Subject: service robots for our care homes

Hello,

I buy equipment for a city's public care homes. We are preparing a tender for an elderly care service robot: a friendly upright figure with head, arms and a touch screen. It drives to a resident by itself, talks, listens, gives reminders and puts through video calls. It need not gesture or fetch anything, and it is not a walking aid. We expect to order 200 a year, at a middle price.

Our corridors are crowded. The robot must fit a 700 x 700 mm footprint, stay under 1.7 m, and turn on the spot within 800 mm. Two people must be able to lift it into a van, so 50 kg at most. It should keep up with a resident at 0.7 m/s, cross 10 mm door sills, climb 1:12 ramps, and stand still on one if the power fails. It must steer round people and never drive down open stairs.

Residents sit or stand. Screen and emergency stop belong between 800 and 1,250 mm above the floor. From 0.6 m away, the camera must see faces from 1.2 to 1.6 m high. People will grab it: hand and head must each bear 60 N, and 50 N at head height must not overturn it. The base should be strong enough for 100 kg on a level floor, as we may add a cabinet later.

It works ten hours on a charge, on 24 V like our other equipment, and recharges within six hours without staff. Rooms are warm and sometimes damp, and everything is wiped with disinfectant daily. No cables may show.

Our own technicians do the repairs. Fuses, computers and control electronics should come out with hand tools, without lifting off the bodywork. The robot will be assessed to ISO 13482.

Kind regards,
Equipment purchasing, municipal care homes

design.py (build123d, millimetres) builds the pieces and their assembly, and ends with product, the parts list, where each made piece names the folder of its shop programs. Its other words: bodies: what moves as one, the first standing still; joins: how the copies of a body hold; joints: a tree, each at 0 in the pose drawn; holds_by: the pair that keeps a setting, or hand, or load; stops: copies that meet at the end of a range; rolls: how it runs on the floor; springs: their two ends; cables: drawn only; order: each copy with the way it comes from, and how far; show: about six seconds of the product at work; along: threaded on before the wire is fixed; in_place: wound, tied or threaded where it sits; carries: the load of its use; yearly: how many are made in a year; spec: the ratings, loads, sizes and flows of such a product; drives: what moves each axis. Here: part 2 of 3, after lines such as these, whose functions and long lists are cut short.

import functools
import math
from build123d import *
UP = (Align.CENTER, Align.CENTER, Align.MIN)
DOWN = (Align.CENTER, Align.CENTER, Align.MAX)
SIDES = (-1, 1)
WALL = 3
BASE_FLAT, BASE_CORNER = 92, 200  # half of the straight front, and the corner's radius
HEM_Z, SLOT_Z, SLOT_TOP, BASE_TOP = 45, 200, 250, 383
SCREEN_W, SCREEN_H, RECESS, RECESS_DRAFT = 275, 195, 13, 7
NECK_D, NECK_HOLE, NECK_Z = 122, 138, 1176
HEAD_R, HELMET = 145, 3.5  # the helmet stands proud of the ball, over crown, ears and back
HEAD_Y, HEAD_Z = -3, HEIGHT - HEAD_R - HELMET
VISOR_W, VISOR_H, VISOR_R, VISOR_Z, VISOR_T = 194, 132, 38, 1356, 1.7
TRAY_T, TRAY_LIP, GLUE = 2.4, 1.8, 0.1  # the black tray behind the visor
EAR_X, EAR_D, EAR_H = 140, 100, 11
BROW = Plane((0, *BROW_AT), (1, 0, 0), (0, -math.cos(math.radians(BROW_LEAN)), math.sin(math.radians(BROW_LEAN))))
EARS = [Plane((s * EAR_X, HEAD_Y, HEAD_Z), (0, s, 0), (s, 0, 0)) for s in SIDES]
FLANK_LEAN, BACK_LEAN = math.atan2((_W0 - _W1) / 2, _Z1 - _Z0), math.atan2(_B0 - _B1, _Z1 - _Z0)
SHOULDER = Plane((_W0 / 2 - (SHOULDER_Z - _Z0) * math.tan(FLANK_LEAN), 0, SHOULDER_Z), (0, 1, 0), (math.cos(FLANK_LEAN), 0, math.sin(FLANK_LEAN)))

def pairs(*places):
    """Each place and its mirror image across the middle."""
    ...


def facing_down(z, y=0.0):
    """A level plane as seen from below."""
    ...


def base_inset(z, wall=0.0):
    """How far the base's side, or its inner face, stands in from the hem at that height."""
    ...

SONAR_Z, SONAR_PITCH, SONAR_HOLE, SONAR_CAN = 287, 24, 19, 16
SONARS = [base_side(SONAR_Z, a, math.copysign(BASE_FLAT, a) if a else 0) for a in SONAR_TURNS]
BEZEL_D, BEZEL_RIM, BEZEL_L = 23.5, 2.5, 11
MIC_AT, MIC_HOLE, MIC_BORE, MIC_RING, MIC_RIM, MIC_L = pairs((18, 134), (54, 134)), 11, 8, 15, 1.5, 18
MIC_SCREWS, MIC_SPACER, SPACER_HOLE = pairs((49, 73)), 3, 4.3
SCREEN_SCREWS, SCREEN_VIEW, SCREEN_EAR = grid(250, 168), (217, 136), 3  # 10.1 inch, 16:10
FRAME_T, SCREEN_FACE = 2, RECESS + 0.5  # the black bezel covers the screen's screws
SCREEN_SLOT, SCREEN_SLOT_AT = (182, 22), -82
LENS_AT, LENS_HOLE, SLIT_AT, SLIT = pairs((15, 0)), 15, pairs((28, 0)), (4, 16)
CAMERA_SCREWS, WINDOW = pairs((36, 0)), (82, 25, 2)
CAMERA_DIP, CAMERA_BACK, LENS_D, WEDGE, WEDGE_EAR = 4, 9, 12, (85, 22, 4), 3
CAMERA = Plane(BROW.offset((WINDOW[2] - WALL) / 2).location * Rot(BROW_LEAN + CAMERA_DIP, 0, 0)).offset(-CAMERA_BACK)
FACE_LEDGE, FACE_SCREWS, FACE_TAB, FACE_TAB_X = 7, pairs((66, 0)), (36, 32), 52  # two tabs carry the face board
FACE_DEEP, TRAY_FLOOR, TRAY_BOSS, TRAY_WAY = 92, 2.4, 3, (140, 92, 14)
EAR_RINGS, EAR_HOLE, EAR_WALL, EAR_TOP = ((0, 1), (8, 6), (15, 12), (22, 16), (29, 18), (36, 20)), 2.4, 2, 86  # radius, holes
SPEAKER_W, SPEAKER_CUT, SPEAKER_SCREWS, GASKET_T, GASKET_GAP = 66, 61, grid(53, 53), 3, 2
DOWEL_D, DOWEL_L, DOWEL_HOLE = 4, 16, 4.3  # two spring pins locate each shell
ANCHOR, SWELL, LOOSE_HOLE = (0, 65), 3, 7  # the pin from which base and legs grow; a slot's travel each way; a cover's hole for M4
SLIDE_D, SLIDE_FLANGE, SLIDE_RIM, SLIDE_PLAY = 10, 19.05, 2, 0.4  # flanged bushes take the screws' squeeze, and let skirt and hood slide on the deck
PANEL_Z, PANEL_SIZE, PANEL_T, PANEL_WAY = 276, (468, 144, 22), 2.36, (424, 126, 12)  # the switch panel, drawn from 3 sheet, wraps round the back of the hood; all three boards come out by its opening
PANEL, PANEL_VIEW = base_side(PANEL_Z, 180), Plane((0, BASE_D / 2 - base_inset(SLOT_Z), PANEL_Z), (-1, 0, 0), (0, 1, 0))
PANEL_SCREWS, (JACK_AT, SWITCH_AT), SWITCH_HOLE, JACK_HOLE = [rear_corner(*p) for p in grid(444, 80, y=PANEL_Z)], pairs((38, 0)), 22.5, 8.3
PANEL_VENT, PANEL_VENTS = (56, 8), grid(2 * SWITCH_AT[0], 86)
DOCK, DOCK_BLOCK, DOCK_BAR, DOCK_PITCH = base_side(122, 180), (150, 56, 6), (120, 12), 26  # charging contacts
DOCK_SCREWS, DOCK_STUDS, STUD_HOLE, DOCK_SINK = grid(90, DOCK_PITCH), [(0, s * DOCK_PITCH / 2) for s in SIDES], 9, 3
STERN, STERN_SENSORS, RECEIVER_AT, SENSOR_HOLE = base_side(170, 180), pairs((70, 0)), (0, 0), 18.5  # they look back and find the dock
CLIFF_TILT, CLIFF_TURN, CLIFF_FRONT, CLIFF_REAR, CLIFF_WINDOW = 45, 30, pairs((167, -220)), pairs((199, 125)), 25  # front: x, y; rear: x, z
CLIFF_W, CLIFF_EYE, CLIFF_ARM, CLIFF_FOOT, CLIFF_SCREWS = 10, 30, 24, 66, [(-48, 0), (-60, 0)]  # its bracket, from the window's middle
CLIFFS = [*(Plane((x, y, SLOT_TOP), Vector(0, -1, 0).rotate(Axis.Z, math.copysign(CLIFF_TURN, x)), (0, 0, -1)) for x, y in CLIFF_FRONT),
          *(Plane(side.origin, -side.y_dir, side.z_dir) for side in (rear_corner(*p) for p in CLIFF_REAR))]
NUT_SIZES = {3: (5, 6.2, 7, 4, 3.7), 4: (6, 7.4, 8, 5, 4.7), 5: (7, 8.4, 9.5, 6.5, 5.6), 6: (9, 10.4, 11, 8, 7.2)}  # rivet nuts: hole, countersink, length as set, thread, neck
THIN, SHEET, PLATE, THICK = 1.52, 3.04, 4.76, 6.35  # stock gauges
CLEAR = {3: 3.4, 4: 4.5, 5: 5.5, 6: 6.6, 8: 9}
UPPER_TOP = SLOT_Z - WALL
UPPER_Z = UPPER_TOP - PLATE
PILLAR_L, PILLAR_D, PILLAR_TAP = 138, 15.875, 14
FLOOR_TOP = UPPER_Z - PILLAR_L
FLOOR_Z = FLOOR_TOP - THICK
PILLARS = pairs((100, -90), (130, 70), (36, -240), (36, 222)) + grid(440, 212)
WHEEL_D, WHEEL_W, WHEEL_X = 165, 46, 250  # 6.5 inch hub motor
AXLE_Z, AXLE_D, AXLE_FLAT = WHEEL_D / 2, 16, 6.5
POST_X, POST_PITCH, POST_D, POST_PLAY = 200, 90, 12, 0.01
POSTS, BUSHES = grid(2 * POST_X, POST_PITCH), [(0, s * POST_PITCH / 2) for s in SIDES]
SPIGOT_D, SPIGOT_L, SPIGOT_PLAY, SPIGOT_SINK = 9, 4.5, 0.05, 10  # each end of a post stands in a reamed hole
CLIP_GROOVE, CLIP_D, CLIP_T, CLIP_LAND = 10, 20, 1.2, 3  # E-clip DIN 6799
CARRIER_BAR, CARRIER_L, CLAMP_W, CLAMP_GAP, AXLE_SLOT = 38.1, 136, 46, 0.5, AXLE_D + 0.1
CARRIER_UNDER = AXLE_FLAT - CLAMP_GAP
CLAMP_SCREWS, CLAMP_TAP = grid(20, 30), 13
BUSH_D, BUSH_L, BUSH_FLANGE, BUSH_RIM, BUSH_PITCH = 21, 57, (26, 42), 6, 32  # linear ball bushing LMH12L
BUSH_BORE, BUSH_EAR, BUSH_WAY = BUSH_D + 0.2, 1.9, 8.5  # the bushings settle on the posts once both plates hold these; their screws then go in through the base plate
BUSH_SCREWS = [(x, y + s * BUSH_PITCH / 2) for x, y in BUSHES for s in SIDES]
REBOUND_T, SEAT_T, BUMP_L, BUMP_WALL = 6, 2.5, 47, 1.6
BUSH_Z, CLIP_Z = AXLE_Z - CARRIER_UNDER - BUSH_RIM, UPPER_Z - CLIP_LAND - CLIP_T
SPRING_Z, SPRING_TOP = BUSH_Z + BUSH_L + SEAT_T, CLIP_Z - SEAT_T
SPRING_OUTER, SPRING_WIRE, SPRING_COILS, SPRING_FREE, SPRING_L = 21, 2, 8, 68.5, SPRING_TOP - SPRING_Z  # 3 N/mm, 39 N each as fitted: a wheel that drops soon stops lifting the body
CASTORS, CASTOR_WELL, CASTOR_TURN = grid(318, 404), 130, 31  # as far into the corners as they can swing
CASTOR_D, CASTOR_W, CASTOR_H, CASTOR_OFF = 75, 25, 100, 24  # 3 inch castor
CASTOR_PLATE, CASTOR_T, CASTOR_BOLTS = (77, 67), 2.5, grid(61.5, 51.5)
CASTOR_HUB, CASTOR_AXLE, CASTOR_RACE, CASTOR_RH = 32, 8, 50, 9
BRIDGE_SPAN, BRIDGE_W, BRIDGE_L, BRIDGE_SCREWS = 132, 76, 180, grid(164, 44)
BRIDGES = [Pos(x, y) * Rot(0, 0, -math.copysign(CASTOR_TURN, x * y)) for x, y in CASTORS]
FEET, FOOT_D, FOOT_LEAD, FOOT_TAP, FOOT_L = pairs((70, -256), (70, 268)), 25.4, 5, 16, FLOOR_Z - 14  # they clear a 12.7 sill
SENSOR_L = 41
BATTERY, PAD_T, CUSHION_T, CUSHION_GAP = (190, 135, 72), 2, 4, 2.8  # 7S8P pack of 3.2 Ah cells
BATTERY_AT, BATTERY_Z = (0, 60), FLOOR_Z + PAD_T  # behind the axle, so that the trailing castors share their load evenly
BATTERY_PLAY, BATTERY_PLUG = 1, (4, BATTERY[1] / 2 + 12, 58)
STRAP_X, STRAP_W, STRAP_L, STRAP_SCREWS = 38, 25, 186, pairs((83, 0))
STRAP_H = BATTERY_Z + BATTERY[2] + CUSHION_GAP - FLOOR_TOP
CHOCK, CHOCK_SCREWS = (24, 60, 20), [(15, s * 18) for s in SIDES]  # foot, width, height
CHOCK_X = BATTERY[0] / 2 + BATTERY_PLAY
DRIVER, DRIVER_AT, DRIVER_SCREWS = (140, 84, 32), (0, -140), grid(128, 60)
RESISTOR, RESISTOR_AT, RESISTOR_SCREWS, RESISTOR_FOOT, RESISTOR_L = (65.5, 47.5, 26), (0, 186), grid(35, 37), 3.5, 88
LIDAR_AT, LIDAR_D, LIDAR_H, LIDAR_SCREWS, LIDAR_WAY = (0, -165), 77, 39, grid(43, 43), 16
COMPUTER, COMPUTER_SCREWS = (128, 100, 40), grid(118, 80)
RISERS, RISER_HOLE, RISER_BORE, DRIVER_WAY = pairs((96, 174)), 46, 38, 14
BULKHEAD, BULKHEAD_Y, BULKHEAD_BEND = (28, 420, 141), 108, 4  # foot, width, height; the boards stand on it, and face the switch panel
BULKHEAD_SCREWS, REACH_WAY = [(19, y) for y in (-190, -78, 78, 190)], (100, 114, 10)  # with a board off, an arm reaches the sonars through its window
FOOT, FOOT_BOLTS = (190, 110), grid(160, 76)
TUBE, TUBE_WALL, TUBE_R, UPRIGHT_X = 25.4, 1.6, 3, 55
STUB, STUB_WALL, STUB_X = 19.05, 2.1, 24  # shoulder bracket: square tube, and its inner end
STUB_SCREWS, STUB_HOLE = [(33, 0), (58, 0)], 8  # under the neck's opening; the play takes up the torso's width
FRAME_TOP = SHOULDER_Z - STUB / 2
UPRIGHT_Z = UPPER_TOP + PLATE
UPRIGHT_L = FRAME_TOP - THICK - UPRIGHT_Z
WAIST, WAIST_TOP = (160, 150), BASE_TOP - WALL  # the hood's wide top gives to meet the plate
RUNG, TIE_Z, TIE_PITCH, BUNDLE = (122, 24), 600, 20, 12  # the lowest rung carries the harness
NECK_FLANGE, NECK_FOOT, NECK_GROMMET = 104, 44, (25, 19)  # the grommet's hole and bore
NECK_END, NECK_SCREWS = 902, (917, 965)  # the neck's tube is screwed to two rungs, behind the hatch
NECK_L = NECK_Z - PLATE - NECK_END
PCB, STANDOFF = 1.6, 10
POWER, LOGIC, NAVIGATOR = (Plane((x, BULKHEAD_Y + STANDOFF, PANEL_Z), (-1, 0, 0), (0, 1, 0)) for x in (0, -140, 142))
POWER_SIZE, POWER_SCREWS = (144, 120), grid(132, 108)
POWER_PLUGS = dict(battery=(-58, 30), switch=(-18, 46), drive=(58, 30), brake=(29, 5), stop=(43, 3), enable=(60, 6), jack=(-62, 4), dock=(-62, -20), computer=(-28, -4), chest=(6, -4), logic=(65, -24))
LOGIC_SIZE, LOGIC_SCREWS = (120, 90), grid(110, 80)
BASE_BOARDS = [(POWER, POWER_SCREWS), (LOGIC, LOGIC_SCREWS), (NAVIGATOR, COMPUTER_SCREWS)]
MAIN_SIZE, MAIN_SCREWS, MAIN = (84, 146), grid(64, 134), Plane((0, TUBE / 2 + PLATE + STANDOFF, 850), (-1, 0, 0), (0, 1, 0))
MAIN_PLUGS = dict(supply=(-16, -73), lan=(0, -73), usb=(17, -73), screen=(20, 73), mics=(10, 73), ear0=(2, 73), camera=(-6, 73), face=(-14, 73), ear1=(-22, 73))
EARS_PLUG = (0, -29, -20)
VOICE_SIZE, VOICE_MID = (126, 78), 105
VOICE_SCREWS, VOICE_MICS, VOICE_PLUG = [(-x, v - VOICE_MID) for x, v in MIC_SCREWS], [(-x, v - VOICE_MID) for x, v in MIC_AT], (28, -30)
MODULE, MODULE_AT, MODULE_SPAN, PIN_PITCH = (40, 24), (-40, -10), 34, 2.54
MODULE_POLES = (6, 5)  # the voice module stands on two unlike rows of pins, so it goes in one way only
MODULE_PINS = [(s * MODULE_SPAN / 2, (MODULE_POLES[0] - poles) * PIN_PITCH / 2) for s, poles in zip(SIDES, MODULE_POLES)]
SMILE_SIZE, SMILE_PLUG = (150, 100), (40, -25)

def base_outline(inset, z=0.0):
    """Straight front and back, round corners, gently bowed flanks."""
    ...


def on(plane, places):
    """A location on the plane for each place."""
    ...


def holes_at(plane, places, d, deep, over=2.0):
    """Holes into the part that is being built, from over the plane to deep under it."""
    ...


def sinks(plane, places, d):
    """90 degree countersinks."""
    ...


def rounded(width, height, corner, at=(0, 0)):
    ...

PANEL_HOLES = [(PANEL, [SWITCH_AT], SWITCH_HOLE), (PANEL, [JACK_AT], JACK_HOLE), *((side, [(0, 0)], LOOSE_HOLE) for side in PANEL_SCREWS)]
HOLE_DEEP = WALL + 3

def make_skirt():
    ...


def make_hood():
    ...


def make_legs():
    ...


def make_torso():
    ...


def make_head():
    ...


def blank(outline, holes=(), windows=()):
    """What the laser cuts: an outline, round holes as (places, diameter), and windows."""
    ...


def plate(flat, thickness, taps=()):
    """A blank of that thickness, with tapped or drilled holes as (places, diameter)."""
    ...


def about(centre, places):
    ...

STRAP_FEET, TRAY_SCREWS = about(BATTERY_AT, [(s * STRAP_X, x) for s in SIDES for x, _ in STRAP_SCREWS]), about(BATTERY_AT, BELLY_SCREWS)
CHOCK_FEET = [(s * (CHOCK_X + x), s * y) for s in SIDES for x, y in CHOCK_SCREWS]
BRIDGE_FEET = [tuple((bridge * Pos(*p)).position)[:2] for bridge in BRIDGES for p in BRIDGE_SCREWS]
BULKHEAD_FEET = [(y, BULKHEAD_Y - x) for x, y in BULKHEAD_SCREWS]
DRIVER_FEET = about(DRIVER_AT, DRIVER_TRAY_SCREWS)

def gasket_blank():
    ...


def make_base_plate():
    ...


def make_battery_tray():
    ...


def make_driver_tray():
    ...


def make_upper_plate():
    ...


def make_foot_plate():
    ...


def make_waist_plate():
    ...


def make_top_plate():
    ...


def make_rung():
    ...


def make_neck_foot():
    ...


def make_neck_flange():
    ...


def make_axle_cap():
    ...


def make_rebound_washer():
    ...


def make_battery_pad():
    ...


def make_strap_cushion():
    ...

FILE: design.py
def make_speaker_gasket():
    return plate(gasket_blank(), GASKET_T)


def bent(points, thickness, width, radius=None):
    """A strip across Y whose middle runs through the points (x, z); each bend's inner radius is one thickness, unless it is given."""
    with BuildPart() as strip:
        with BuildSketch(Plane.XZ):
            with BuildLine() as middle:
                FilletPolyline(*points, radius=(radius or thickness) + thickness / 2)
            trace(line_width=thickness)
        extrude(amount=width / 2, both=True)
    return strip.part


def hat(span, height, length, thickness):
    """The middle line of a top-hat section: its clear span and height, and its length over the feet."""
    x, t = (span + thickness) / 2, thickness / 2
    return [(-length / 2, t), (-x, t), (-x, height + t), (x, height + t), (x, t), (length / 2, t)]


BRIDGE_LINE, BRIDGE_CORNER = hat(BRIDGE_SPAN, CASTOR_H - FLOOR_TOP, BRIDGE_L, SHEET), 10
STRAP_LINE, STRAP_CORNER = hat(BATTERY[1] + 2 * BATTERY_PLAY, STRAP_H, STRAP_L, THIN), 4
CHOCK_LINE, CHOCK_CORNER = [(CHOCK[0], THIN / 2), (THIN / 2, THIN / 2), (THIN / 2, CHOCK[2])], 4
BULKHEAD_LINE, BULKHEAD_CORNER = [(SHEET / 2, BULKHEAD[2]), (SHEET / 2, SHEET / 2), (BULKHEAD[0], SHEET / 2)], 6
BULKHEAD_WAYS = [(board.origin.X, PANEL_Z - UPPER_TOP) for board, _ in BASE_BOARDS]
BULKHEAD_TAPS = [p for way, (_, screws) in zip(BULKHEAD_WAYS, BASE_BOARDS) for p in about(way, screws)]
CLIFF_BEAM = Vector(0, 0, -1).rotate(Axis.Y, -CLIFF_TILT)  # it crosses the middle of the wall under the bracket's origin
CLIFF_KNEE = Vector(-CLIFF_ARM / math.cos(math.radians(CLIFF_TILT)) - (WALL + THIN) / 2 * math.tan(math.radians(CLIFF_TILT)), 0, THIN / 2)
CLIFF_SEAT = Plane(CLIFF_KNEE + Vector(CLIFF_ARM, 0, 0).rotate(Axis.Y, -CLIFF_TILT), (0, 1, 0), CLIFF_BEAM)
CLIFF_LINE, CLIFF_CORNER = [(-CLIFF_FOOT, THIN / 2), *((p.X, p.Z) for p in (CLIFF_KNEE, CLIFF_SEAT.origin))], 3


def end_corners(strip, line, thickness):
    """The four edges across the sheet at the strip's two ends."""
    return [e for e in strip.edges().filter_by(GeomType.LINE) if abs(e.length - thickness) < 1e-3 and any(math.hypot(e.center().X - x, e.center().Z - z) < 1e-3 for x, z in (line[0], line[-1]))]


def make_castor_bridge():
    with BuildPart() as bridge:
        add(bent(BRIDGE_LINE, SHEET, BRIDGE_W))
        fillet(end_corners(bridge, BRIDGE_LINE, SHEET), BRIDGE_CORNER)
        with Locations(*BRIDGE_SCREWS):
            Hole(CLEAR[5] / 2)
        with Locations(*CASTOR_BOLTS):
            Hole(CLEAR[8] / 2)
    return bridge.part


def make_battery_strap():
    with BuildPart() as strap:
        add(bent(STRAP_LINE, THIN, STRAP_W))
        fillet(end_corners(strap, STRAP_LINE, THIN), STRAP_CORNER)
        with Locations(*STRAP_SCREWS):
            Hole(CLEAR[5] / 2)
    return strap.part


def make_battery_chock():
    with BuildPart() as chock:
        add(bent(CHOCK_LINE, THIN, CHOCK[1]))
        fillet(end_corners(chock, CHOCK_LINE, THIN), CHOCK_CORNER)
        with Locations(*CHOCK_SCREWS):
            Hole(CLEAR[5] / 2)
    return chock.part


def make_bulkhead():
    with BuildPart() as bulkhead:
        add(bent(BULKHEAD_LINE, SHEET, BULKHEAD[1], BULKHEAD_BEND))
        fillet(end_corners(bulkhead, BULKHEAD_LINE, SHEET), BULKHEAD_CORNER)
        with Locations(*BULKHEAD_SCREWS):
            Hole(CLEAR[4] / 2)
        with BuildSketch(Plane.YZ):
            with Locations(*BULKHEAD_WAYS):
                RectangleRounded(*REACH_WAY)
            with Locations(*BULKHEAD_TAPS):
                Circle(1.5)
        extrude(amount=SHEET, mode=Mode.SUBTRACT)
    return bulkhead.part


def make_sensor_bracket():
    """Its foot lies inside a shell, and its eye holds a drop sensor aslant over the window."""
    with BuildPart() as bracket:
        add(bent(CLIFF_LINE, THIN, CLIFF_W))
        fillet(end_corners(bracket, CLIFF_LINE, THIN), CLIFF_CORNER)
        with Locations(CLIFF_SEAT):
            Cylinder(CLIFF_EYE / 2, THIN)
            Cylinder(SENSOR_HOLE / 2, 2 * THIN, mode=Mode.SUBTRACT)
        with Locations(*CLIFF_SCREWS):
            Hole(1.5)
    return bracket.part


# ================================================================ sawn, turned and milled pieces
def tube(outer, inner, length):
    with BuildPart() as piece:
        with BuildSketch():
            Circle(outer / 2)
            Circle(inner / 2, mode=Mode.SUBTRACT)
        extrude(amount=length)
    return piece.part


def turned(*outline):
    """A body of revolution about Z from its outline (r, z)."""
    with BuildPart() as piece:
        with BuildSketch(Plane.XZ):
            Polygon(*outline, align=None)
        revolve(axis=Axis.Z)
    return piece.part


def square_tube(side, wall, length, plane=Plane.XY):
    with BuildPart() as piece:
        with BuildSketch(plane):
            RectangleRounded(side, side, TUBE_R)
            RectangleRounded(side - 2 * wall, side - 2 * wall, TUBE_R - wall, mode=Mode.SUBTRACT)
        extrude(amount=length)
    return piece.part


def make_upright():
    return square_tube(TUBE, TUBE_WALL, UPRIGHT_L)


NECK_BACK, NECK_NUTS = Plane((0, TUBE / 2, -NECK_END), (-1, 0, 0), (0, 1, 0)), [(0, z) for z in NECK_SCREWS]
STUB_END = SHOULDER.origin.X - PLATE / math.cos(FLANK_LEAN)


def make_neck_tube():
    hole, head, *_ = NUT_SIZES[6]
    with BuildPart() as post:
        add(square_tube(TUBE, STUB_WALL, NECK_L))
        add(holes_at(NECK_BACK, NECK_NUTS, hole, HOLE_DEEP), mode=Mode.SUBTRACT)
        add(sinks(NECK_BACK, NECK_NUTS, head), mode=Mode.SUBTRACT)
    return post.part


def make_shoulder_bracket():
    """Half of the shoulder bar, mitred to the flank's lean."""
    with BuildPart() as bracket:
        add(square_tube(STUB, STUB_WALL, STUB_END, Plane.YZ.offset(STUB_X)))
        split(bisect_by=Plane((STUB_END, 0, 0), SHOULDER.x_dir, SHOULDER.z_dir), keep=Keep.BOTTOM)
        with Locations(*STUB_SCREWS):
            Hole(STUB_HOLE / 2)
    return bracket.part


def make_bump_tube():
    return tube(PILLAR_D, PILLAR_D - 2 * BUMP_WALL, BUMP_L)


def make_spring():
    return tube(SPRING_OUTER, SPRING_OUTER - 2 * SPRING_WIRE, SPRING_L)


ROD_EDGE, SPIGOT_LEAD, TAP_RUN, DRILL_POINT = 0.5, 1, 4, 0.3  # the drill goes on past the tap; its point, in diameters
TAP_DRILL = {4: 3.3, 5: 4.2, 6: 5}


def tapped_end(d, depth, z=0.0, way=1):
    """The outline of a blind tapped hole, from its point to its mouth at z."""
    r, deep = TAP_DRILL[d] / 2, depth + TAP_RUN
    return [(x, z + way * h) for x, h in ((0, deep + 2 * DRILL_POINT * r), (r, deep), (r, depth), (d / 2, depth), (d / 2, 0.3), (d / 2 + 0.3, 0))]


def make_pillar():
    """A rod between the plates, tapped M5 at both ends."""
    end = [*tapped_end(5, PILLAR_TAP), (PILLAR_D / 2 - ROD_EDGE, 0), (PILLAR_D / 2, ROD_EDGE)]
    return turned(*end, *((r, PILLAR_L - z) for r, z in reversed(end)))


def make_guide_post():
    """A spigot at each end; it is tapped M5 below, and grooved above for the clip that holds the spring."""
    r, s, groove = (POST_D - POST_PLAY) / 2, (SPIGOT_D - SPIGOT_PLAY) / 2, CLIP_Z - FLOOR_TOP
    end = [(s - SPIGOT_LEAD, -SPIGOT_L), (s, SPIGOT_LEAD - SPIGOT_L), (s, 0), (r - ROD_EDGE, 0), (r, ROD_EDGE)]
    return turned(*tapped_end(5, PILLAR_TAP, -SPIGOT_L), *end, (r, groove - 0.05), (CLIP_GROOVE / 2, groove - 0.05), (CLIP_GROOVE / 2, groove + CLIP_T), (r, groove + CLIP_T),
                  *((x, PILLAR_L - z) for x, z in reversed(end)), (0, PILLAR_L + SPIGOT_L))


def make_anti_tip_foot():
    r = FOOT_D / 2
    return turned(*tapped_end(6, FOOT_TAP, FOOT_L, -1), (r - ROD_EDGE, FOOT_L), (r, FOOT_L - ROD_EDGE), (r, FOOT_LEAD), (r - FOOT_LEAD, 0), (0, 0))


LEAD_IN = 0.5


def slide_bush(grip, screw):
    """It stands on its shank, which is a little longer than the wall that slides under its flange."""
    b, r, o, neck = CLEAR[screw] / 2, SLIDE_D / 2, SLIDE_FLANGE / 2, grip + SLIDE_PLAY
    return turned((b, 0), (r - LEAD_IN, 0), (r, LEAD_IN), (r, neck), (o, neck), (o, neck + SLIDE_RIM), (b, neck + SLIDE_RIM))


def make_hood_bush():
    return slide_bush(PLATE + WALL, 5)


def make_skirt_bush():
    return slide_bush(WALL, 4)


def make_wheel_carrier():
    """About the axle, which lies in a slot of its underside; all is cut from below."""
    underside = facing_down(-CARRIER_UNDER)
    with BuildPart() as carrier:
        with Locations((0, 0, -CARRIER_UNDER)):
            Box(CARRIER_BAR, CARRIER_L, CARRIER_BAR, align=UP)
        Box(CARRIER_BAR, AXLE_SLOT, 2 * AXLE_FLAT, mode=Mode.SUBTRACT)
        with Locations(*BUSHES):
            Hole(BUSH_BORE / 2)
        chamfer([e for e in carrier.edges().group_by(Axis.Z)[0] if abs(e.center().Y) < AXLE_SLOT or e.geom_type == GeomType.CIRCLE], LEAD_IN)
        for places, d in ((CLAMP_SCREWS, 5), (BUSH_SCREWS, 4)):
            with Locations(*on(underside, places)):
                Cylinder(d / 2, CLAMP_TAP, align=DOWN, mode=Mode.SUBTRACT)
                Cylinder(TAP_DRILL[d] / 2, CLAMP_TAP + 3, align=DOWN, mode=Mode.SUBTRACT)
    return carrier.part


RING_PLAY, MIC_LEAD = 0.1, 0.4


def make_mic_ring():
    r, b, o = (MIC_HOLE - RING_PLAY) / 2, MIC_BORE / 2, MIC_RING / 2
    return turned((b, MIC_LEAD - MIC_L), (b + MIC_LEAD, -MIC_L), (r - 0.5, -MIC_L), (r, 0.5 - MIC_L), (r, 0), (o, 0), (o, MIC_RIM - 0.5), (o - 0.5, MIC_RIM), (b + 1, MIC_RIM), (b, MIC_RIM - 1))


# ================================================================ formed, moulded, printed and routed pieces
def make_visor():
    """About the head's centre, looking along Z."""
    with BuildPart() as visor:
        Sphere(HEAD_R, rotation=(90, -90, 0))
        Sphere(HEAD_R - VISOR_T, rotation=(90, -90, 0), mode=Mode.SUBTRACT)
        extrude(visor_outline(), amount=HEAD_R + 10, dir=(0, 0, 1), mode=Mode.INTERSECT)
    return visor.part


def visor_outline(inset=0.0):
    return rounded(VISOR_W - 2 * inset, VISOR_H - 2 * inset, VISOR_R - inset, (0, VISOR_Z - HEAD_Z))


def base_cone(proud):
    """The base's side at the height of the hood, grown by so much."""
    with BuildPart() as cone:
        loft([base_outline(base_inset(z, -proud), z) for z in (SLOT_Z - 20, BASE_TOP)], ruled=True)
    return cone.part

def make_switch_panel():
    """The base's service cover: it lies on the back of the hood and round both corners."""
    with BuildPart() as panel:
        add(base_cone(PANEL_T))
        add(base_cone(0), mode=Mode.SUBTRACT)
        extrude(PANEL_VIEW * rounded(*PANEL_SIZE), amount=BASE_CORNER, both=True, mode=Mode.INTERSECT)
        with BuildSketch(PANEL_VIEW):
            with Locations(*PANEL_VENTS):
                SlotOverall(*PANEL_VENT)
        extrude(amount=BASE_CORNER, both=True, mode=Mode.SUBTRACT)
        for plane, places, d in PANEL_HOLES:
            add(holes_at(plane.offset(PANEL_T), places, d, HOLE_DEEP), mode=Mode.SUBTRACT)
    return panel.part


def make_camera_wedge():
    """It lies on the camera's front, round its lenses and lights; the slanted face is bonded inside the brow."""
    with BuildPart() as wedge:
        with BuildSketch():
            RectangleRounded(*WEDGE)
            with Locations(*LENS_AT):
                Circle(LENS_D / 2 + 0.2, mode=Mode.SUBTRACT)
            with Locations(*SLIT_AT):
                SlotOverall(*SLIT[::-1], rotation=90, mode=Mode.SUBTRACT)
        extrude(amount=2 * CAMERA_BACK)
        with Locations(*[(x, y, 2 * CAMERA_BACK) for x, y in CAMERA_SCREWS]):
            CounterBoreHole(CLEAR[3] / 2, 3.25, 2 * CAMERA_BACK - WEDGE_EAR)
        split(bisect_by=Plane(CAMERA.location.inverse() * BROW.offset(-WALL).location), keep=Keep.BOTTOM)
    return wedge.part


def make_ear_cap():
    with BuildPart() as cap:
        Cone(EAR_D / 2, EAR_TOP / 2, EAR_H, align=UP)
        fillet(cap.edges().group_by(Axis.Z)[-1], 3)
        Cone(EAR_D / 2 - 3, EAR_TOP / 2 - 1.5, EAR_H - EAR_WALL, align=UP, mode=Mode.SUBTRACT)
        for radius, count in EAR_RINGS:
            with PolarLocations(radius, count):
                Hole(EAR_HOLE / 2)
    return cap.part


def make_sonar_bezel():
    r, b, o = SONAR_HOLE / 2 - GLUE, SONAR_CAN / 2 + 2 * GLUE, BEZEL_D / 2
    return turned((b + 0.3, -BEZEL_L), (r - 0.4, -BEZEL_L), (r - 0.1, 0.3 - BEZEL_L), (r, 0), (o, 0), (o, BEZEL_RIM - 1), (o - 1, BEZEL_RIM), (b + 0.8, BEZEL_RIM), (b - 1, 0.5), (b - 1, -1), (b, -1), (b + 0.1, 0.3 - BEZEL_L))


def make_face_tray():
    """A black well for the face board, about the head's centre; its lip lies in the rebate, under the visor."""
    front, floor, wall = HEAD_R - VISOR_T - GLUE, FACE_DEEP - TRAY_BOSS, FACE_LEDGE + 0.5
    with BuildPart() as tray:
        extrude(visor_outline(2.6), amount=HEAD_R, dir=(0, 0, 1))
        Sphere(front - TRAY_LIP, rotation=(90, -90, 0), mode=Mode.SUBTRACT)
        extrude(Plane.XY.offset(floor - TRAY_FLOOR) * visor_outline(wall), amount=HEAD_R, dir=(0, 0, 1))
        Sphere(front, rotation=(90, -90, 0), mode=Mode.INTERSECT)
        extrude(Plane.XY.offset(floor) * visor_outline(wall + TRAY_T), amount=HEAD_R, dir=(0, 0, 1), mode=Mode.SUBTRACT)
        with BuildSketch():
            RectangleRounded(*TRAY_WAY)
            with GridLocations(2 * FACE_TAB_X + FACE_TAB[0], 0, 2, 1):
                RectangleRounded(*FACE_TAB, 4, mode=Mode.SUBTRACT)
        extrude(amount=HEAD_R, mode=Mode.SUBTRACT)
        with Locations(*[(x, y, FACE_DEEP) for x, y in FACE_SCREWS]):
            Cylinder(6, TRAY_BOSS, align=DOWN)
            Hole(CLEAR[3] / 2)
    return tray.part


DOCK_CORNER, DOCK_EDGE, DOCK_SEAT = 12, 2, [size + 0.6 for size in DOCK_BAR]


def make_dock_block():
    width, height, thick = DOCK_BLOCK
    with BuildPart() as block:
        with BuildSketch():
            RectangleRounded(width, height, DOCK_CORNER)
        extrude(amount=thick)
        chamfer(block.edges().group_by(Axis.Z)[-1], DOCK_EDGE)
        with BuildSketch(Plane.XY.offset(thick)):
            with GridLocations(0, DOCK_PITCH, 1, 2):
                SlotOverall(*DOCK_SEAT)
        extrude(amount=-DOCK_SINK, mode=Mode.SUBTRACT)
        with Locations(*DOCK_SCREWS):
            Hole(CLEAR[4] / 2)
        with Locations(*DOCK_STUDS):
            Hole(STUD_HOLE / 2)
    return block.part


# ================================================================ circuit boards, bare
BOARD_HOLE, BOARD_CORNER, SMILE_CORNER = 3.2, 3, 16


def make_power_board():
    pegs = about(POWER_PLUGS["drive"], pairs((6.2, -3)))  # of the drive's socket
    return plate(blank(rounded(*POWER_SIZE, BOARD_CORNER), [(POWER_SCREWS, BOARD_HOLE), (pegs, 3)]), PCB)


def make_controller_board():
    return plate(blank(rounded(*LOGIC_SIZE, BOARD_CORNER), [(LOGIC_SCREWS, BOARD_HOLE)]), PCB)


def make_microphone_board():
    return plate(blank(rounded(*VOICE_SIZE, BOARD_CORNER), [(VOICE_SCREWS, SPACER_HOLE)]), PCB)


def make_face_board():
    return plate(blank(rounded(*SMILE_SIZE, SMILE_CORNER), [(FACE_SCREWS, BOARD_HOLE)]), PCB)


# ================================================================ standard parts
HEADS = {"ISO4762": {4: (7, 4, 3), 5: (8.5, 5, 4)}, "ISO7380": {3: (5.7, 1.65, 2), 4: (7.6, 2.2, 2.5), 5: (9.5, 2.75, 3), 6: (10.5, 3.3, 4), 8: (14, 4.4, 5)}, "ISO10642": {3: (6.72, 1.86, 2), 5: (11.2, 3.1, 3)}}  # head, height, key
FLANGE_BOLTS = {5: (8, 5.4, 11.8), 6: (10, 6.6, 14.2)}  # DIN 6921: across flats, height, flange
FLANGED_HEAD, FLANGE_T, LUG_T = 9.4, 0.8, 0.8  # ISO 7380-2 M4, and the ring terminal
LOCK_NUTS = {3: (5.5, 2.4, 4), 8: (13, 6.8, 9.2)}  # across flats, hexagon's height, whole height


@functools.cache
def make_screw(name):
    standard, size = name.split(" M")
    d, length = map(int, size.split("x"))
    head, high, key = HEADS[standard][d]
    shank = [(0, -length), (0.4 * d, -length), (d / 2, 0.1 * d - length)]
    crown = {"ISO4762": [(d / 2, 0), (head / 2, 0), (head / 2, high - 0.4), (head / 2 - 0.4, high), (0, high)],
             "ISO7380": [(d / 2, 0), (head / 2, 0), (head / 2, 0.2 * high), (0.4 * head, 0.65 * high), (0.65 * key, high), (0, high)],
             "ISO10642": [(d / 2, -high), (head / 2, 0), (0, 0)]}[standard]
    with BuildPart() as screw:
        add(turned(*shank, *crown))
        with BuildSketch(Plane.XY.offset(crown[-1][1])):
            RegularPolygon(key / 2, 6, major_radius=False)
        extrude(amount=-0.6 * high, mode=Mode.SUBTRACT)
    return screw.part


def hexagon(flats, height, hole):
    with BuildPart() as nut:
        with BuildSketch():
            RegularPolygon(flats / 2, 6, major_radius=False)
            Circle(hole / 2, mode=Mode.SUBTRACT)
        extrude(amount=height)
    return nut.part


def make_flanged_screw(length):
    with BuildPart() as screw:
        with Locations((0, 0, FLANGE_T)):
            add(make_screw(f"ISO7380 M4x{length + 1}"))
        Cylinder(FLANGED_HEAD / 2, FLANGE_T, align=UP)
        split(bisect_by=Plane.XY.offset(-length))
    return screw.part


def make_flange_bolt(d, length):
    flats, high, flange = FLANGE_BOLTS[d]
    with BuildPart() as bolt:
        add(hexagon(flats, high, d))
        add(turned((0, -length), (0.4 * d, -length), (d / 2, 0.1 * d - length), (d / 2, 0), (flange / 2, 0), (flange / 2, 1), (0.45 * flats, 2), (0.45 * flats, high), (0, high)))
    return bolt.part


def make_dowel():
    r, bore = DOWEL_D / 2, DOWEL_D / 2 - 0.8
    with BuildPart() as pin:
        add(turned((bore, 0), (r - 0.4, 0), (r, 0.75), (r, DOWEL_L - 0.75), (r - 0.4, DOWEL_L), (bore, DOWEL_L)))
        Box(0.5, DOWEL_D, DOWEL_L, align=(Align.CENTER, Align.MAX, Align.MIN), mode=Mode.SUBTRACT)
    return pin.part


def make_clip():
    with BuildPart() as clip:
        with BuildSketch():
            Circle(CLIP_D / 2)
            Circle(CLIP_GROOVE / 2, mode=Mode.SUBTRACT)
            Rectangle(CLIP_D, 0.87 * CLIP_GROOVE, align=(Align.MIN, Align.CENTER), mode=Mode.SUBTRACT)
        extrude(amount=CLIP_T)
    return clip.part


def make_lock_nut(d):
    flats, low, high = LOCK_NUTS[d]
    with BuildPart() as nut:
        add(hexagon(flats, low, d))
        add(turned((d / 2, low), (0.47 * flats, low), (0.4 * flats, high), (d / 2, high)))
    return nut.part


def make_rivet_nut(d):
    # Setting folds a bulge behind the wall; that is left out
    hole, head, length, thread, neck = NUT_SIZES[d]
    r = hole / 2 - 0.05
    return turned((d / 2, -length), (r - 0.3, -length), (r, 0.3 - length), (r, r - head / 2), (head / 2, 0), (neck / 2, 0), (neck / 2, thread - length), (d / 2, thread - length))


def make_standoff():
    with BuildPart() as standoff:
        with BuildSketch():
            RegularPolygon(2.5, 6, major_radius=False)
        extrude(amount=STANDOFF)
        Cylinder(1.5, 6, align=DOWN)
        with Locations((0, 0, STANDOFF)):
            Cylinder(1.5, 7, align=DOWN, mode=Mode.SUBTRACT)
    return standoff.part


def make_board_spacer():
    """Its spigot stands in the board, and its shoulder is soldered to the pad."""
    spigot = SPACER_HOLE / 2 - 0.05
    return turned((1.5, -MIC_SPACER), (3, -MIC_SPACER), (3, 0), (spigot, 0), (spigot, PCB - 0.1), (1.5, PCB - 0.1))


def make_bush():
    # Its balls and their cages are left out
    with BuildPart() as bush:
        with BuildSketch():
            Circle(BUSH_FLANGE[1] / 2)
            Rectangle(*BUSH_FLANGE, mode=Mode.INTERSECT)
        extrude(amount=BUSH_RIM)
        Cylinder(BUSH_D / 2, BUSH_L, align=UP)
        chamfer(bush.edges().group_by(Axis.Z)[-1], LEAD_IN)
        Hole(POST_D / 2 + 0.02)
        with Locations(facing_down(0)):
            with GridLocations(0, BUSH_PITCH, 1, 2):
                CounterBoreHole(CLEAR[4] / 2, 3.75, BUSH_RIM - BUSH_EAR)
    return bush.part


def make_grommet():
    b, g, o = RISER_BORE / 2, RISER_HOLE / 2, RISER_HOLE / 2 + 3
    return turned((b, -2.5), (o, -2.5), (o, 0), (g, 0), (g, PLATE), (o, PLATE), (o, PLATE + 2.5), (b, PLATE + 2.5))


def make_neck_grommet():
    """Pushed in up to its flange; a bead holds it behind the plate."""
    g, b = (d / 2 for d in NECK_GROMMET)
    return turned((b, -2.5), (g + 2.5, -2.5), (g + 2.5, 0), (g, 0), (g, PLATE), (g + 0.7, PLATE), (g - 0.5, PLATE + 3), (b, PLATE + 3))


def make_cable_tie():
    """Drawn tight through a rung's two holes, round the leads before it."""
    with BuildPart() as tie:
        with BuildSketch(Plane.XZ):
            with Locations((0, (PLATE - BUNDLE) / 2)):
                RectangleRounded(TIE_PITCH + 1, PLATE + BUNDLE + 2, 2)
                RectangleRounded(TIE_PITCH - 1, PLATE + BUNDLE, 1, mode=Mode.SUBTRACT)
        extrude(amount=1.8, both=True)
        with Locations((0, 0, PLATE + 1)):
            Box(6, 6, 4, align=UP)
    return tie.part


def make_ring_terminal():
    with BuildPart() as terminal:
        with BuildSketch():
            Circle(3.3)
            Rectangle(9, 4, align=(Align.MIN, Align.CENTER))
            Circle(BOARD_HOLE / 2, mode=Mode.SUBTRACT)
        extrude(amount=LUG_T)
        with Locations((13, 0, 2.5)):
            Cylinder(2.5, 10, rotation=(0, 90, 0))
    return terminal.part


# ================================================================ bought units
AXLE_END, RIM_R, HUB_W = POST_X - CARRIER_BAR / 2 - 6 - WHEEL_X, 66, 50


def spun(*outline):
    """A body of revolution about X from its outline (r, x)."""
    with BuildPart() as piece:
        with BuildSketch():
            Polygon(*[(x, r) for r, x in outline], align=None)
        revolve(axis=Axis.X)
    return piece.part


def make_motor_stator():
    """Hollow axle with its two flats and shoulder, the bearings' inner rings, the wound stator and the brake's magnet."""
    collar, r = POST_X + CARRIER_BAR / 2 - WHEEL_X, AXLE_D / 2 - 0.02
    with BuildPart() as stator:
        add(spun((3.6, AXLE_END), (r - 0.6, AXLE_END), (r, AXLE_END + 0.6), (r, collar), (11, collar), (11, -13.9), (14, -13.9), (14, -2), (38, -2), (38, -13), (55, -13), (55, 13), (38, 13), (38, 2), (36, 2), (36, 11.6), (14, 11.6), (14, 11.9), (11, 11.9), (11, 21), (0, 21), (0, AXLE_END + 6), (3.6, AXLE_END + 6)))
        with Locations(*[(collar, 0, s * (AXLE_FLAT + 2)) for s in SIDES]):
            Box(60, AXLE_D, 4, align=(Align.MAX, Align.CENTER, Align.CENTER), mode=Mode.SUBTRACT)
    return stator.part


def make_motor_rotor():
    """The rim with its magnet ring, two covers that hold the bearings, and the brake's disc."""
    w, h = WHEEL_W / 2 - 2, HUB_W / 2
    with BuildPart() as rotor:
        add(spun((11.05, -h), (22, -h), (30, -w), (RIM_R, -w), (RIM_R, w), (30, w), (22, h), (0, h), (0, 22), (11.05, 22), (11.05, 12), (36, 12), (36, 14), (19, 14), (19, 17), (55.6, 17), (55.6, -17), (19, -17), (19, -14), (11.05, -14)))
        with Locations(Plane((-w, 0, 0), z_dir=(-1, 0, 0))):
            with PolarLocations(RIM_R - 6, 6):  # the cover's screws
                Cylinder(3.2, 2, align=UP)
    return rotor.part


def make_motor_tyre():
    w, r = WHEEL_W / 2, WHEEL_D / 2
    grooves = [p for x in (-11, 0, 11) for p in ((r, x - 1), (r - 2, x - 1), (r - 2, x + 1), (r, x + 1))]
    return spun((RIM_R, -w), (r - 6, -w), (r - 1.5, 2 - w), (r, 6 - w), *grooves, (r, w - 6), (r - 1.5, w - 2), (r - 6, w), (RIM_R, w))


def make_castor_plate():
    with BuildPart() as top:
        with BuildSketch():
            RectangleRounded(*CASTOR_PLATE, 2.5 * CASTOR_T)
            with Locations(*CASTOR_BOLTS):
                Circle(4.1, mode=Mode.SUBTRACT)
        extrude(amount=-CASTOR_T)
        pin, floor = CASTOR_AXLE / 2 + 1, 2 * CASTOR_T + CASTOR_RH + 0.2  # upper ball race and king pin
        add(turned((0, -1), (0.36 * CASTOR_RACE, -1), (0.36 * CASTOR_RACE, -CASTOR_T), (0.46 * CASTOR_RACE, -CASTOR_T - 0.45 * CASTOR_RH), (pin, -CASTOR_T - 0.45 * CASTOR_RH), (pin, -floor), (pin + 2.4, -floor), (pin, -floor - 2.4), (0, -floor - 2.4)))
    return top.part


def make_castor_fork():
    top, axle = -CASTOR_T - CASTOR_RH, CASTOR_D / 2 - CASTOR_H
    with BuildPart() as fork:
        with BuildSketch(Plane.YZ):  # bent sheet: a crown and two legs
            with Locations((0, top - CASTOR_H)):
                RectangleRounded(CASTOR_HUB + 2 * CASTOR_T, 2 * CASTOR_H, 2.5 * CASTOR_T)
                RectangleRounded(CASTOR_HUB, 2 * CASTOR_H - 2 * CASTOR_T, 1.5 * CASTOR_T, mode=Mode.SUBTRACT)
        extrude(amount=2 * CASTOR_D, both=True)
        with BuildSketch(Plane.XZ):  # outline from the side
            with Locations((-CASTOR_OFF, axle)):
                Circle(1.3 * CASTOR_AXLE)
            with Locations((0, top - CASTOR_RH / 2)):
                Rectangle(CASTOR_RACE, CASTOR_RH)
            make_hull()
        extrude(amount=CASTOR_D, both=True, mode=Mode.INTERSECT)
        with Locations((0, 0, top)):  # lower ball race
            Cone(CASTOR_RACE / 2, 0.46 * CASTOR_RACE, 0.5 * CASTOR_RH, align=UP)
            Cylinder(CASTOR_AXLE / 2 + 1.1, 3 * CASTOR_RH, mode=Mode.SUBTRACT)
        with Locations(Location((-CASTOR_OFF, 0, axle), (90, 0, 0))):
            Cylinder(CASTOR_AXLE / 2, CASTOR_HUB + 2 * CASTOR_T + 1.6 * CASTOR_AXLE)
        for s in SIDES:  # bolt head and nut
            with BuildSketch(Plane((-CASTOR_OFF, s * (CASTOR_HUB / 2 + CASTOR_T), axle), (1, 0, 0), (0, s, 0))):
                RegularPolygon(0.8 * CASTOR_AXLE, 6, major_radius=False)
            extrude(amount=0.65 * CASTOR_AXLE)
    return fork.part


def make_castor_wheel():
    with BuildPart() as wheel:
        with Locations(Location((-CASTOR_OFF, 0, CASTOR_D / 2 - CASTOR_H), (90, 0, 0))):
            Cylinder(CASTOR_D / 2, CASTOR_W)
            fillet(wheel.edges().filter_by(GeomType.CIRCLE), 0.16 * CASTOR_W)
            with Locations((0, 0, -CASTOR_W / 2), (0, 0, CASTOR_W / 2)):
                Cylinder(0.33 * CASTOR_D, 0.6 * CASTOR_W, mode=Mode.SUBTRACT)
            Cylinder(0.9 * CASTOR_AXLE + 2, CASTOR_HUB - 0.4)
            Cylinder(CASTOR_AXLE / 2 + 0.1, 2 * CASTOR_HUB, mode=Mode.SUBTRACT)
    return wheel.part


DRIVER_PLUGS = dict(supply=(48, 26), can=(48, 0), enable=(-48, 26), left=(48, -26), right=(-48, -26))
COMPUTER_PLUGS = dict(lidar=(44, -26), host=(44, -10), supply=(44, 8), lan=(44, 28))
PLUG_H = 8


def make_battery():
    with BuildPart() as pack:
        Box(*BATTERY, align=UP)
        fillet(pack.edges(), 4)
        with Locations(BATTERY_PLUG):  # XT60 socket
            Box(16, 12, 8, align=(Align.CENTER, Align.MAX, Align.CENTER))
    return pack.part


def make_motor_driver():
    length, width, height = DRIVER
    with BuildPart() as driver:
        with BuildSketch():
            RectangleRounded(length, width, 3)
            with Locations(*DRIVER_SCREWS):
                Circle(CLEAR[4] / 2, mode=Mode.SUBTRACT)
        extrude(amount=2)
        Box(length - 26, width, height, align=UP)
        with Locations((0, 0, height)):
            with GridLocations(0, 7, 1, 11):  # cooling fins
                Box(76, 4, 6, align=DOWN, mode=Mode.SUBTRACT)
        with Locations(*[(x, y, height) for x, y in DRIVER_PLUGS.values()]):
            Box(10, 16, PLUG_H, align=UP)
    return driver.part


def make_brake_resistor():
    length, width, height = RESISTOR
    with BuildPart() as resistor:
        with BuildSketch():
            Rectangle(length, width)
            with Locations(*RESISTOR_SCREWS):
                Circle(CLEAR[4] / 2, mode=Mode.SUBTRACT)
        extrude(amount=RESISTOR_FOOT)
        Box(length, 27, height, align=UP)
        with Locations((0, 0, height)):
            with GridLocations(0, 5, 1, 5):  # cooling fins
                Box(length, 2, 3, align=DOWN, mode=Mode.SUBTRACT)
        with Locations((0, 0, height / 2)):  # a terminal at each end
            Cylinder(2, RESISTOR_L, rotation=(0, 90, 0))
    return resistor.part


def make_sensor():
    """An M18 barrel; its collar lies on z = 0, and its window looks along Z."""
    return turned((0, -SENSOR_L), (8, -SENSOR_L), (8, -32), (9, -32), (9, 0), (11, 0), (11, 3), (10, 4), (7.5, 4), (7.5, 3), (0, 3))


def make_voice_module():
    with BuildPart() as module:
        for at, poles in zip(MODULE_PINS, MODULE_POLES):
            with Locations(at):
                Box(PIN_PITCH, poles * PIN_PITCH, 4, align=UP)
        with Locations((0, 0, 4)):
            Box(*MODULE, PCB, align=UP)
        with Locations((0, 0, 4 + PCB)):  # the processor
            Box(14, 14, 1.2, align=UP)
    return module.part


def make_computer():
    width, length, height = COMPUTER
    with BuildPart() as computer:
        with BuildSketch():
            RectangleRounded(width, length, 4)
            with Locations(*COMPUTER_SCREWS):
                Circle(BOARD_HOLE / 2, mode=Mode.SUBTRACT)
        extrude(amount=PCB)
        Box(width - 22, length, height, align=UP)
        with Locations((-8, 0, height)):
            with GridLocations(7, 0, 12, 1):  # cooling fins
                Box(4, length, 8, align=DOWN, mode=Mode.SUBTRACT)
        with Locations(*[(x, y, height) for x, y in COMPUTER_PLUGS.values()]):
            Box(10, 14, PLUG_H, align=UP)
    return computer.part


def make_lidar():
    with BuildPart() as lidar:
        r = LIDAR_D / 2
        add(turned((0, 0), (r, 0), (r, 19), (r - 4, 21), (r - 6, LIDAR_H - 3), (r - 8, LIDAR_H), (0, LIDAR_H)))
        with Locations(*LIDAR_SCREWS):
            Cylinder(1.5, 7, align=UP, mode=Mode.SUBTRACT)
        Box(11, 6, PLUG_H, align=DOWN)
    return lidar.part


def make_main_board():
    with BuildPart() as board:
        add(plate(blank(rounded(*MAIN_SIZE, BOARD_CORNER), [(MAIN_SCREWS, BOARD_HOLE)]), PCB))
        with Locations((0, 10, PCB)):  # the processor's heat sink
            Box(42, 42, 3, align=UP)
            with GridLocations(5, 0, 9, 1):
                Box(2, 42, 14, align=UP)
        with Locations((-14, -32, PCB)):  # 4G module
            Box(30, 26, 4, align=UP)
        for x, y in MAIN_PLUGS.values():
            with Locations((x, y - math.copysign(6, y), PCB)):
                Box(7 if y > 0 else 14, 12, PLUG_H, align=UP)
    return board.part


def make_screen_case():
    with BuildPart() as case:
        with BuildSketch():
            RectangleRounded(SCREEN_W - 7, SCREEN_H - 7, 4)
        extrude(amount=SCREEN_FACE - FRAME_T)
        with Locations(*[(x, y, SCREEN_FACE - FRAME_T) for x, y in SCREEN_SCREWS]):
            CounterBoreHole(LOOSE_HOLE / 2, 6.5, SCREEN_FACE - FRAME_T - SCREEN_EAR)
        with Locations((-20, SCREEN_SLOT_AT, 0)):  # socket for video, touch and supply
            Box(40, 10, PLUG_H, align=DOWN)
    return case.part


def make_screen_panel():
    with BuildPart() as panel:
        with Locations((0, 0, SCREEN_FACE)):
            Box(*SCREEN_VIEW, FRAME_T, align=DOWN)
    return panel.part


def make_camera():
    """Its front lies on z = 0; the lenses reach through wedge and wall into the window."""
    reach = CAMERA_BACK + 0.5
    with BuildPart() as camera:
        with BuildSketch():
            RectangleRounded(80, 20, 4)
        extrude(amount=-14)
        with Locations(*LENS_AT):
            Cylinder(LENS_D / 2, reach, align=UP)
            with Locations((0, 0, reach)):
                Cone(2.5, 5, 2, align=DOWN, mode=Mode.SUBTRACT)
        with Locations(*SLIT_AT):  # fill lights
            Box(2, 11, CAMERA_BACK, align=UP)
        with Locations(*CAMERA_SCREWS):
            Cylinder(1.5, 8, align=DOWN, mode=Mode.SUBTRACT)
        with Locations((0, 0, -14)):
            Box(12, 6, 5, align=DOWN)
    return camera.part


SONAR_BACK = BEZEL_L + 2


def make_sonar():
    with BuildPart() as sonar:
        with Locations((0, 0, -SONAR_BACK)):
            Box(48, 20, PCB, align=DOWN)
            Box(12, 6, PLUG_H, align=DOWN)
            with GridLocations(SONAR_PITCH, 0, 2, 1):
                Cylinder(SONAR_CAN / 2, SONAR_BACK - 1, align=UP)
    return sonar.part


def make_speaker():
    a = SPEAKER_CUT / 2 - 1
    with BuildPart() as speaker:
        with BuildSketch():
            RectangleRounded(SPEAKER_W, SPEAKER_W, 8)
            Circle(a - 1, mode=Mode.SUBTRACT)
            with Locations(*SPEAKER_SCREWS):
                Circle(1.8, mode=Mode.SUBTRACT)
        extrude(amount=0.8)
        add(turned((0, -33), (21.5, -33), (22.5, -30), (22.5, -22), (21.5, -19), (25.5, -19), (a, 0), (a, 0.8), (a - 2, 0.8), (a - 4, 2.4), (a - 6, 0.8), (9.6, -14), (5, -11.5), (0, -10.8)))  # magnet, basket and cone
        with Locations((0, EARS_PLUG[1], EARS_PLUG[2])):
            Box(9, 8, 2.4, align=(Align.CENTER, Align.MIN, Align.CENTER))
    return speaker.part


def make_lamp():
    # Its two leads pass through the board; they are left out
    with BuildPart() as lamp:
        Cylinder(1.5, 5.2, align=UP)
        fillet(lamp.edges().group_by(Axis.Z)[-1], 1.4)
        Cylinder(1.9, 1, align=UP)
    return lamp.part


def make_microphone():
    # Its two pins pass through the board; they are left out
    return turned((0, 0), (2, 0), (2, 0.2), (3, 0.2), (3, 5.2), (2.2, 5.2), (2.2, 5.4), (0, 5.4))


def make_stop_body():
    with BuildPart() as body:
        add(turned((0, -13), (11, -13), (11, 0), (14.75, 0), (14.75, 10), (13.75, 11), (9.2, 11), (9.2, 5), (0, 5)))
    return body.part


def make_stop_head():
    with BuildPart() as head:
        with Locations((0, 0, 20)):
            Cylinder(20, 19, align=UP)
        fillet(head.edges().group_by(Axis.Z)[-1], 9.5)
        with Locations((0, 0, 10.2)):
            Cylinder(9.05, 12, align=UP)
    return head.part


def make_stop_nut():
    with BuildPart() as nut:
        with Locations((0, 0, -2)):
            Cylinder(14.5, 6, align=DOWN)
            with PolarLocations(14.5, 12):
                Cylinder(1.45, 6, align=DOWN, mode=Mode.SUBTRACT)
            Cylinder(11, 6, align=DOWN, mode=Mode.SUBTRACT)
    return nut.part


def make_stop_contacts():
    with BuildPart() as contacts:
        with Locations((0, 0, -13)):
            Box(29.5, 29.5, 6, align=DOWN)
            with Locations((0, 0, -6)):
                with GridLocations(10, 0, 2, 1):
                    Box(9.7, 38, 28, align=DOWN)
    return contacts.part


def make_main_switch():
    with BuildPart() as switch:
        add(turned((0, -26), (9, -26), (9, -14), (11, -14), (11, 0), (13, 0), (12.5, 2), (9.5, 2), (9.5, 1), (9, 1), (9, 3.5), (0, 4)))
        with GridLocations(8, 0, 2, 1):
            with Locations((0, 0, -26)):
                Box(0.8, 6.3, 8, align=DOWN)
    return switch.part


def make_usb_socket():
    with BuildPart() as socket:
        add(turned((0, -26), (9, -26), (9, -14), (11, -14), (11, 0), (13, 0), (12.5, 2), (0, 2)))
        with Locations((0, 0, 2)):
            Box(12.5, 5.1, 10, align=DOWN, mode=Mode.SUBTRACT)
    return socket.part


def make_charge_socket():
    return turned((0, -16), (3.25, -16), (3.25, -10), (4, -10), (4, 0), (5, 0), (5, 2), (2.85, 2), (2.85, -7), (1.25, -7), (1.25, 0), (0, 0))


# ================================================================ where everything stands
FLIP, HALF_TURN = Rot(180, 0, 0), Rot(0, 0, 180)
BOTH = (Rot(0, 0, 0), HALF_TURN)  # the robot's left (+x), then its right
CARRIERS = [side * Pos(POST_X, 0, AXLE_Z) for side in BOTH]
MOTORS = [side * Pos(WHEEL_X, 0, AXLE_Z) for side in BOTH]
SWIVELS = [Pos(0, 0, CASTOR_H) * bridge for bridge in BRIDGES]
FORKS = [Pos(x, y, CASTOR_H) * Rot(0, 0, -90) for x, y in CASTORS]  # trailing
DOCK_SEATS, DOCK_INSIDE = DOCK.offset(DOCK_BLOCK[2] - DOCK_SINK), DOCK.offset(-WALL)
DOCK_LUGS = DOCK_SEATS.offset(-STANDOFF)  # each lug is clamped on a brass standoff that stands in its bar, clear of all plastic
BACKING, FLANGE = SHOULDER.offset(-PLATE), Plane((0, HEAD_Y, NECK_Z - PLATE))
RUNGS = [Plane((0, TUBE / 2, z), MAIN.x_dir, MAIN.z_dir).location for z in (TIE_Z, MAIN.origin.Z + MAIN_SCREWS[0][1], *NECK_SCREWS)]
STANDOFFS = [*BASE_BOARDS, (MAIN, MAIN_SCREWS)]
CLIFF_BRACKETS = [wall.offset(-WALL - 0.03).location * FLIP for wall in CLIFFS]  # in the skirt's round corner a foot stands on its edges
SENSORS = [Plane(place) for place in (*(bracket * CLIFF_SEAT.offset(THIN / 2).location for bracket in CLIFF_BRACKETS), *on(STERN, [*STERN_SENSORS, RECEIVER_AT]))]


def level(z, places=((0, 0),)):
    return on(Plane.XY.offset(z), places)


def flipped(places):
    return [p * FLIP for p in places]


def within(frames, places):
    return [frame * p for frame in frames for p in places]


def copies(piece, *places):
    return [p * piece for group in places for p in group]


if __name__ == "__main__":
    skirt, hood, legs, torso, head = make_skirt(), make_hood(), make_legs(), make_torso(), make_head()
    straps, panel = [Pos(*p, FLOOR_TOP) * Rot(0, 0, 90) for p in about(BATTERY_AT, pairs((STRAP_X, 0)))], [side.location for side in PANEL_SCREWS]
    ears, sonars = [ear.location for ear in EARS], [side.location for side in SONARS]
    sensors, posts = [plane.location for plane in SENSORS], within(BOTH, level(0, about((POST_X, 0), BUSHES)))
    assembly = Compound(children=[
        Pos(0, 0, FLOOR_Z) * make_base_plate(),  # Base plate-1
        *copies(make_castor_bridge(), within(BRIDGES, level(FLOOR_TOP))),  # Castor bridge
        *copies(make_castor_plate(), SWIVELS),  # Castor plate
        *copies(make_castor_fork(), FORKS),  # Castor fork
        *copies(make_castor_wheel(), FORKS),  # Castor wheel
        *copies(make_screw("ISO7380 M8x16"), within(SWIVELS, flipped(level(-CASTOR_T, CASTOR_BOLTS)))),  # Castor bolt
        *copies(make_lock_nut(8), within(SWIVELS, level(SHEET, CASTOR_BOLTS)), flipped(level(UPPER_Z, FOOT_BOLTS))),  # Lock nut M8
        *copies(make_screw("ISO7380 M5x10"), level(FLOOR_TOP + SHEET, BRIDGE_FEET)),  # Bridge screw
        *copies(make_anti_tip_foot(), level(FLOOR_Z - FOOT_L, FEET)),  # Anti-tip foot
        *copies(make_screw("ISO7380 M6x20"), level(FLOOR_TOP, FEET)),  # Foot screw
        *copies(make_pillar(), level(FLOOR_TOP, PILLARS)),  # Pillar
        *copies(make_screw("ISO7380 M5x16"), flipped(level(FLOOR_Z, PILLARS))),  # Floor screw

        *copies(make_guide_post(), within(posts, level(FLOOR_TOP))),  # Guide post
        *copies(make_flange_bolt(5, 10), within(posts, flipped(level(FLOOR_Z)))),  # Spigot screw
        *copies(make_rebound_washer(), within(posts, level(FLOOR_TOP))),  # Rebound washer
        *copies(make_wheel_carrier(), CARRIERS),  # Wheel carrier
        *copies(make_bush(), within(posts, level(BUSH_Z))),  # Guide bush
        *copies(make_screw("ISO4762 M4x10"), within(CARRIERS, flipped(level(-CARRIER_UNDER - BUSH_EAR, BUSH_SCREWS)))),  # Bush screw
        *copies(make_motor_stator(), MOTORS),  # Motor stator
        *copies(make_motor_rotor(), MOTORS),  # Motor rotor
        *copies(make_motor_tyre(), MOTORS),  # Motor tyre
        *copies(make_axle_cap(), within(CARRIERS, level(-AXLE_FLAT - THICK))),  # Axle cap
        *copies(make_screw("ISO4762 M5x16"), within(CARRIERS, flipped(level(-AXLE_FLAT - THICK, CLAMP_SCREWS)))),  # Cap screw
        *copies(tube(24, 13, SEAT_T), within(posts, level(SPRING_Z - SEAT_T)), within(posts, level(SPRING_TOP))),  # Spring seat
        *copies(make_bump_tube(), within(posts, level(SPRING_Z))),  # Bump tube
        *copies(make_spring(), within(posts, level(SPRING_Z))),  # Suspension spring
        *copies(make_clip(), within(posts, level(CLIP_Z))),  # Spring clip
        Pos(*BATTERY_AT, FLOOR_Z - SHEET) * make_battery_tray(),  # Battery tray-1
        *copies(make_screw("ISO7380 M5x10"), flipped(level(FLOOR_Z - SHEET, TRAY_SCREWS)), flipped(level(FLOOR_Z - PLATE, DRIVER_FEET))),  # Tray screw
        Pos(*BATTERY_AT, FLOOR_Z) * make_battery_pad(),  # Battery pad-1
        Pos(*BATTERY_AT, BATTERY_Z) * make_battery(),  # Battery-1
        *copies(make_battery_chock(), within([Pos(BATTERY_AT) * side for side in BOTH], level(FLOOR_TOP, [(CHOCK_X, 0)]))),  # Battery chock
        *copies(make_battery_strap(), straps),  # Battery strap
        *copies(make_strap_cushion(), within(straps, level(STRAP_H - CUSHION_T))),  # Strap cushion
        *copies(make_screw("ISO7380 M5x8"), level(FLOOR_TOP + THIN, about(BATTERY_AT, CHOCK_FEET) + STRAP_FEET)),  # Battery screw
        Pos(*DRIVER_AT, FLOOR_Z - PLATE) * make_driver_tray(),  # Driver tray-1
        Pos(*DRIVER_AT, FLOOR_Z) * make_motor_driver(),  # Motor driver-1
        Pos(*RESISTOR_AT, FLOOR_TOP) * make_brake_resistor(),  # Brake resistor-1
        *copies(make_screw("ISO7380 M4x6"), level(FLOOR_Z + 2, about(DRIVER_AT, DRIVER_SCREWS))),  # Driver screw
        *copies(make_screw("ISO7380 M4x10"), level(FLOOR_TOP + RESISTOR_FOOT, about(RESISTOR_AT, RESISTOR_SCREWS))),  # Resistor screw
        *copies(make_sensor_bracket(), CLIFF_BRACKETS),  # Sensor bracket
        *copies(make_screw("ISO7380 M3x6"), *(on(wall, CLIFF_SCREWS) for wall in CLIFFS)),  # Sensor screw
        *copies(make_sensor(), sensors[:-1]),  # Proximity sensor
        sensors[-1] * make_sensor(),  # Dock receiver-1
        *copies(hexagon(24, 4, 18), within(sensors[:4], flipped(level(-THIN))), within(sensors[4:], flipped(level(-WALL)))),  # Sensor nut
        *copies(make_standoff(), *(on(plane.offset(-STANDOFF), places) for plane, places in STANDOFFS), flipped(on(DOCK_SEATS, DOCK_STUDS))),  # Standoff
        *copies(make_screw("ISO7380 M3x6"), *(on(plane.offset(PCB), places) for plane, places in STANDOFFS), flipped(on(DOCK_LUGS.offset(-LUG_T), DOCK_STUDS))),  # Board screw
        POWER.location * make_power_board(),  # Power board-1
        LOGIC.location * make_controller_board(),  # Controller board-1
        NAVIGATOR.location * make_computer(),  # Navigation computer-1
        MAIN.location * make_main_board(),  # Main board-1
        Pos(0, 0, UPPER_Z) * make_upper_plate(),  # Upper plate-1
        Pos(0, BULKHEAD_Y, UPPER_TOP) * Rot(0, 0, -90) * make_bulkhead(),  # Bulkhead-1
        *copies(make_screw("ISO7380 M4x8"), level(UPPER_TOP + SHEET, BULKHEAD_FEET)),  # Bulkhead screw
        *copies(make_screw("ISO10642 M5x16"), level(UPPER_TOP - 0.1, PILLARS)),  # Deck screw
        *copies(make_grommet(), level(UPPER_Z, RISERS), level(WAIST_TOP - PLATE)),  # Grommet
        Pos(*LIDAR_AT, UPPER_TOP) * make_lidar(),  # Lidar-1
        *copies(make_screw("ISO7380 M3x10"), flipped(level(UPPER_Z, about(LIDAR_AT, LIDAR_SCREWS)))),  # Lidar screw
        Pos(0, 0, UPPER_TOP) * make_foot_plate(),  # Foot plate-1
        *copies(make_upright(), level(UPRIGHT_Z, pairs((UPRIGHT_X, 0)))),  # Upright
        Pos(0, 0, WAIST_TOP - PLATE) * make_waist_plate(),  # Waist plate-1
        *copies(make_rung(), RUNGS),  # Rung
        RUNGS[0] * make_cable_tie(),  # Cable tie-1
        Pos(0, 0, FRAME_TOP - THICK) * make_top_plate(),  # Top plate-1
        *copies(make_screw("ISO7380 M8x20"), level(UPRIGHT_Z, FOOT_BOLTS)),  # Foot bolt
        Pos(0, 0, FRAME_TOP) * make_neck_foot(),  # Neck foot-1
        Pos(0, 0, NECK_END) * make_neck_tube(),  # Neck tube-1
        FLANGE.location * make_neck_flange(),  # Neck flange-1
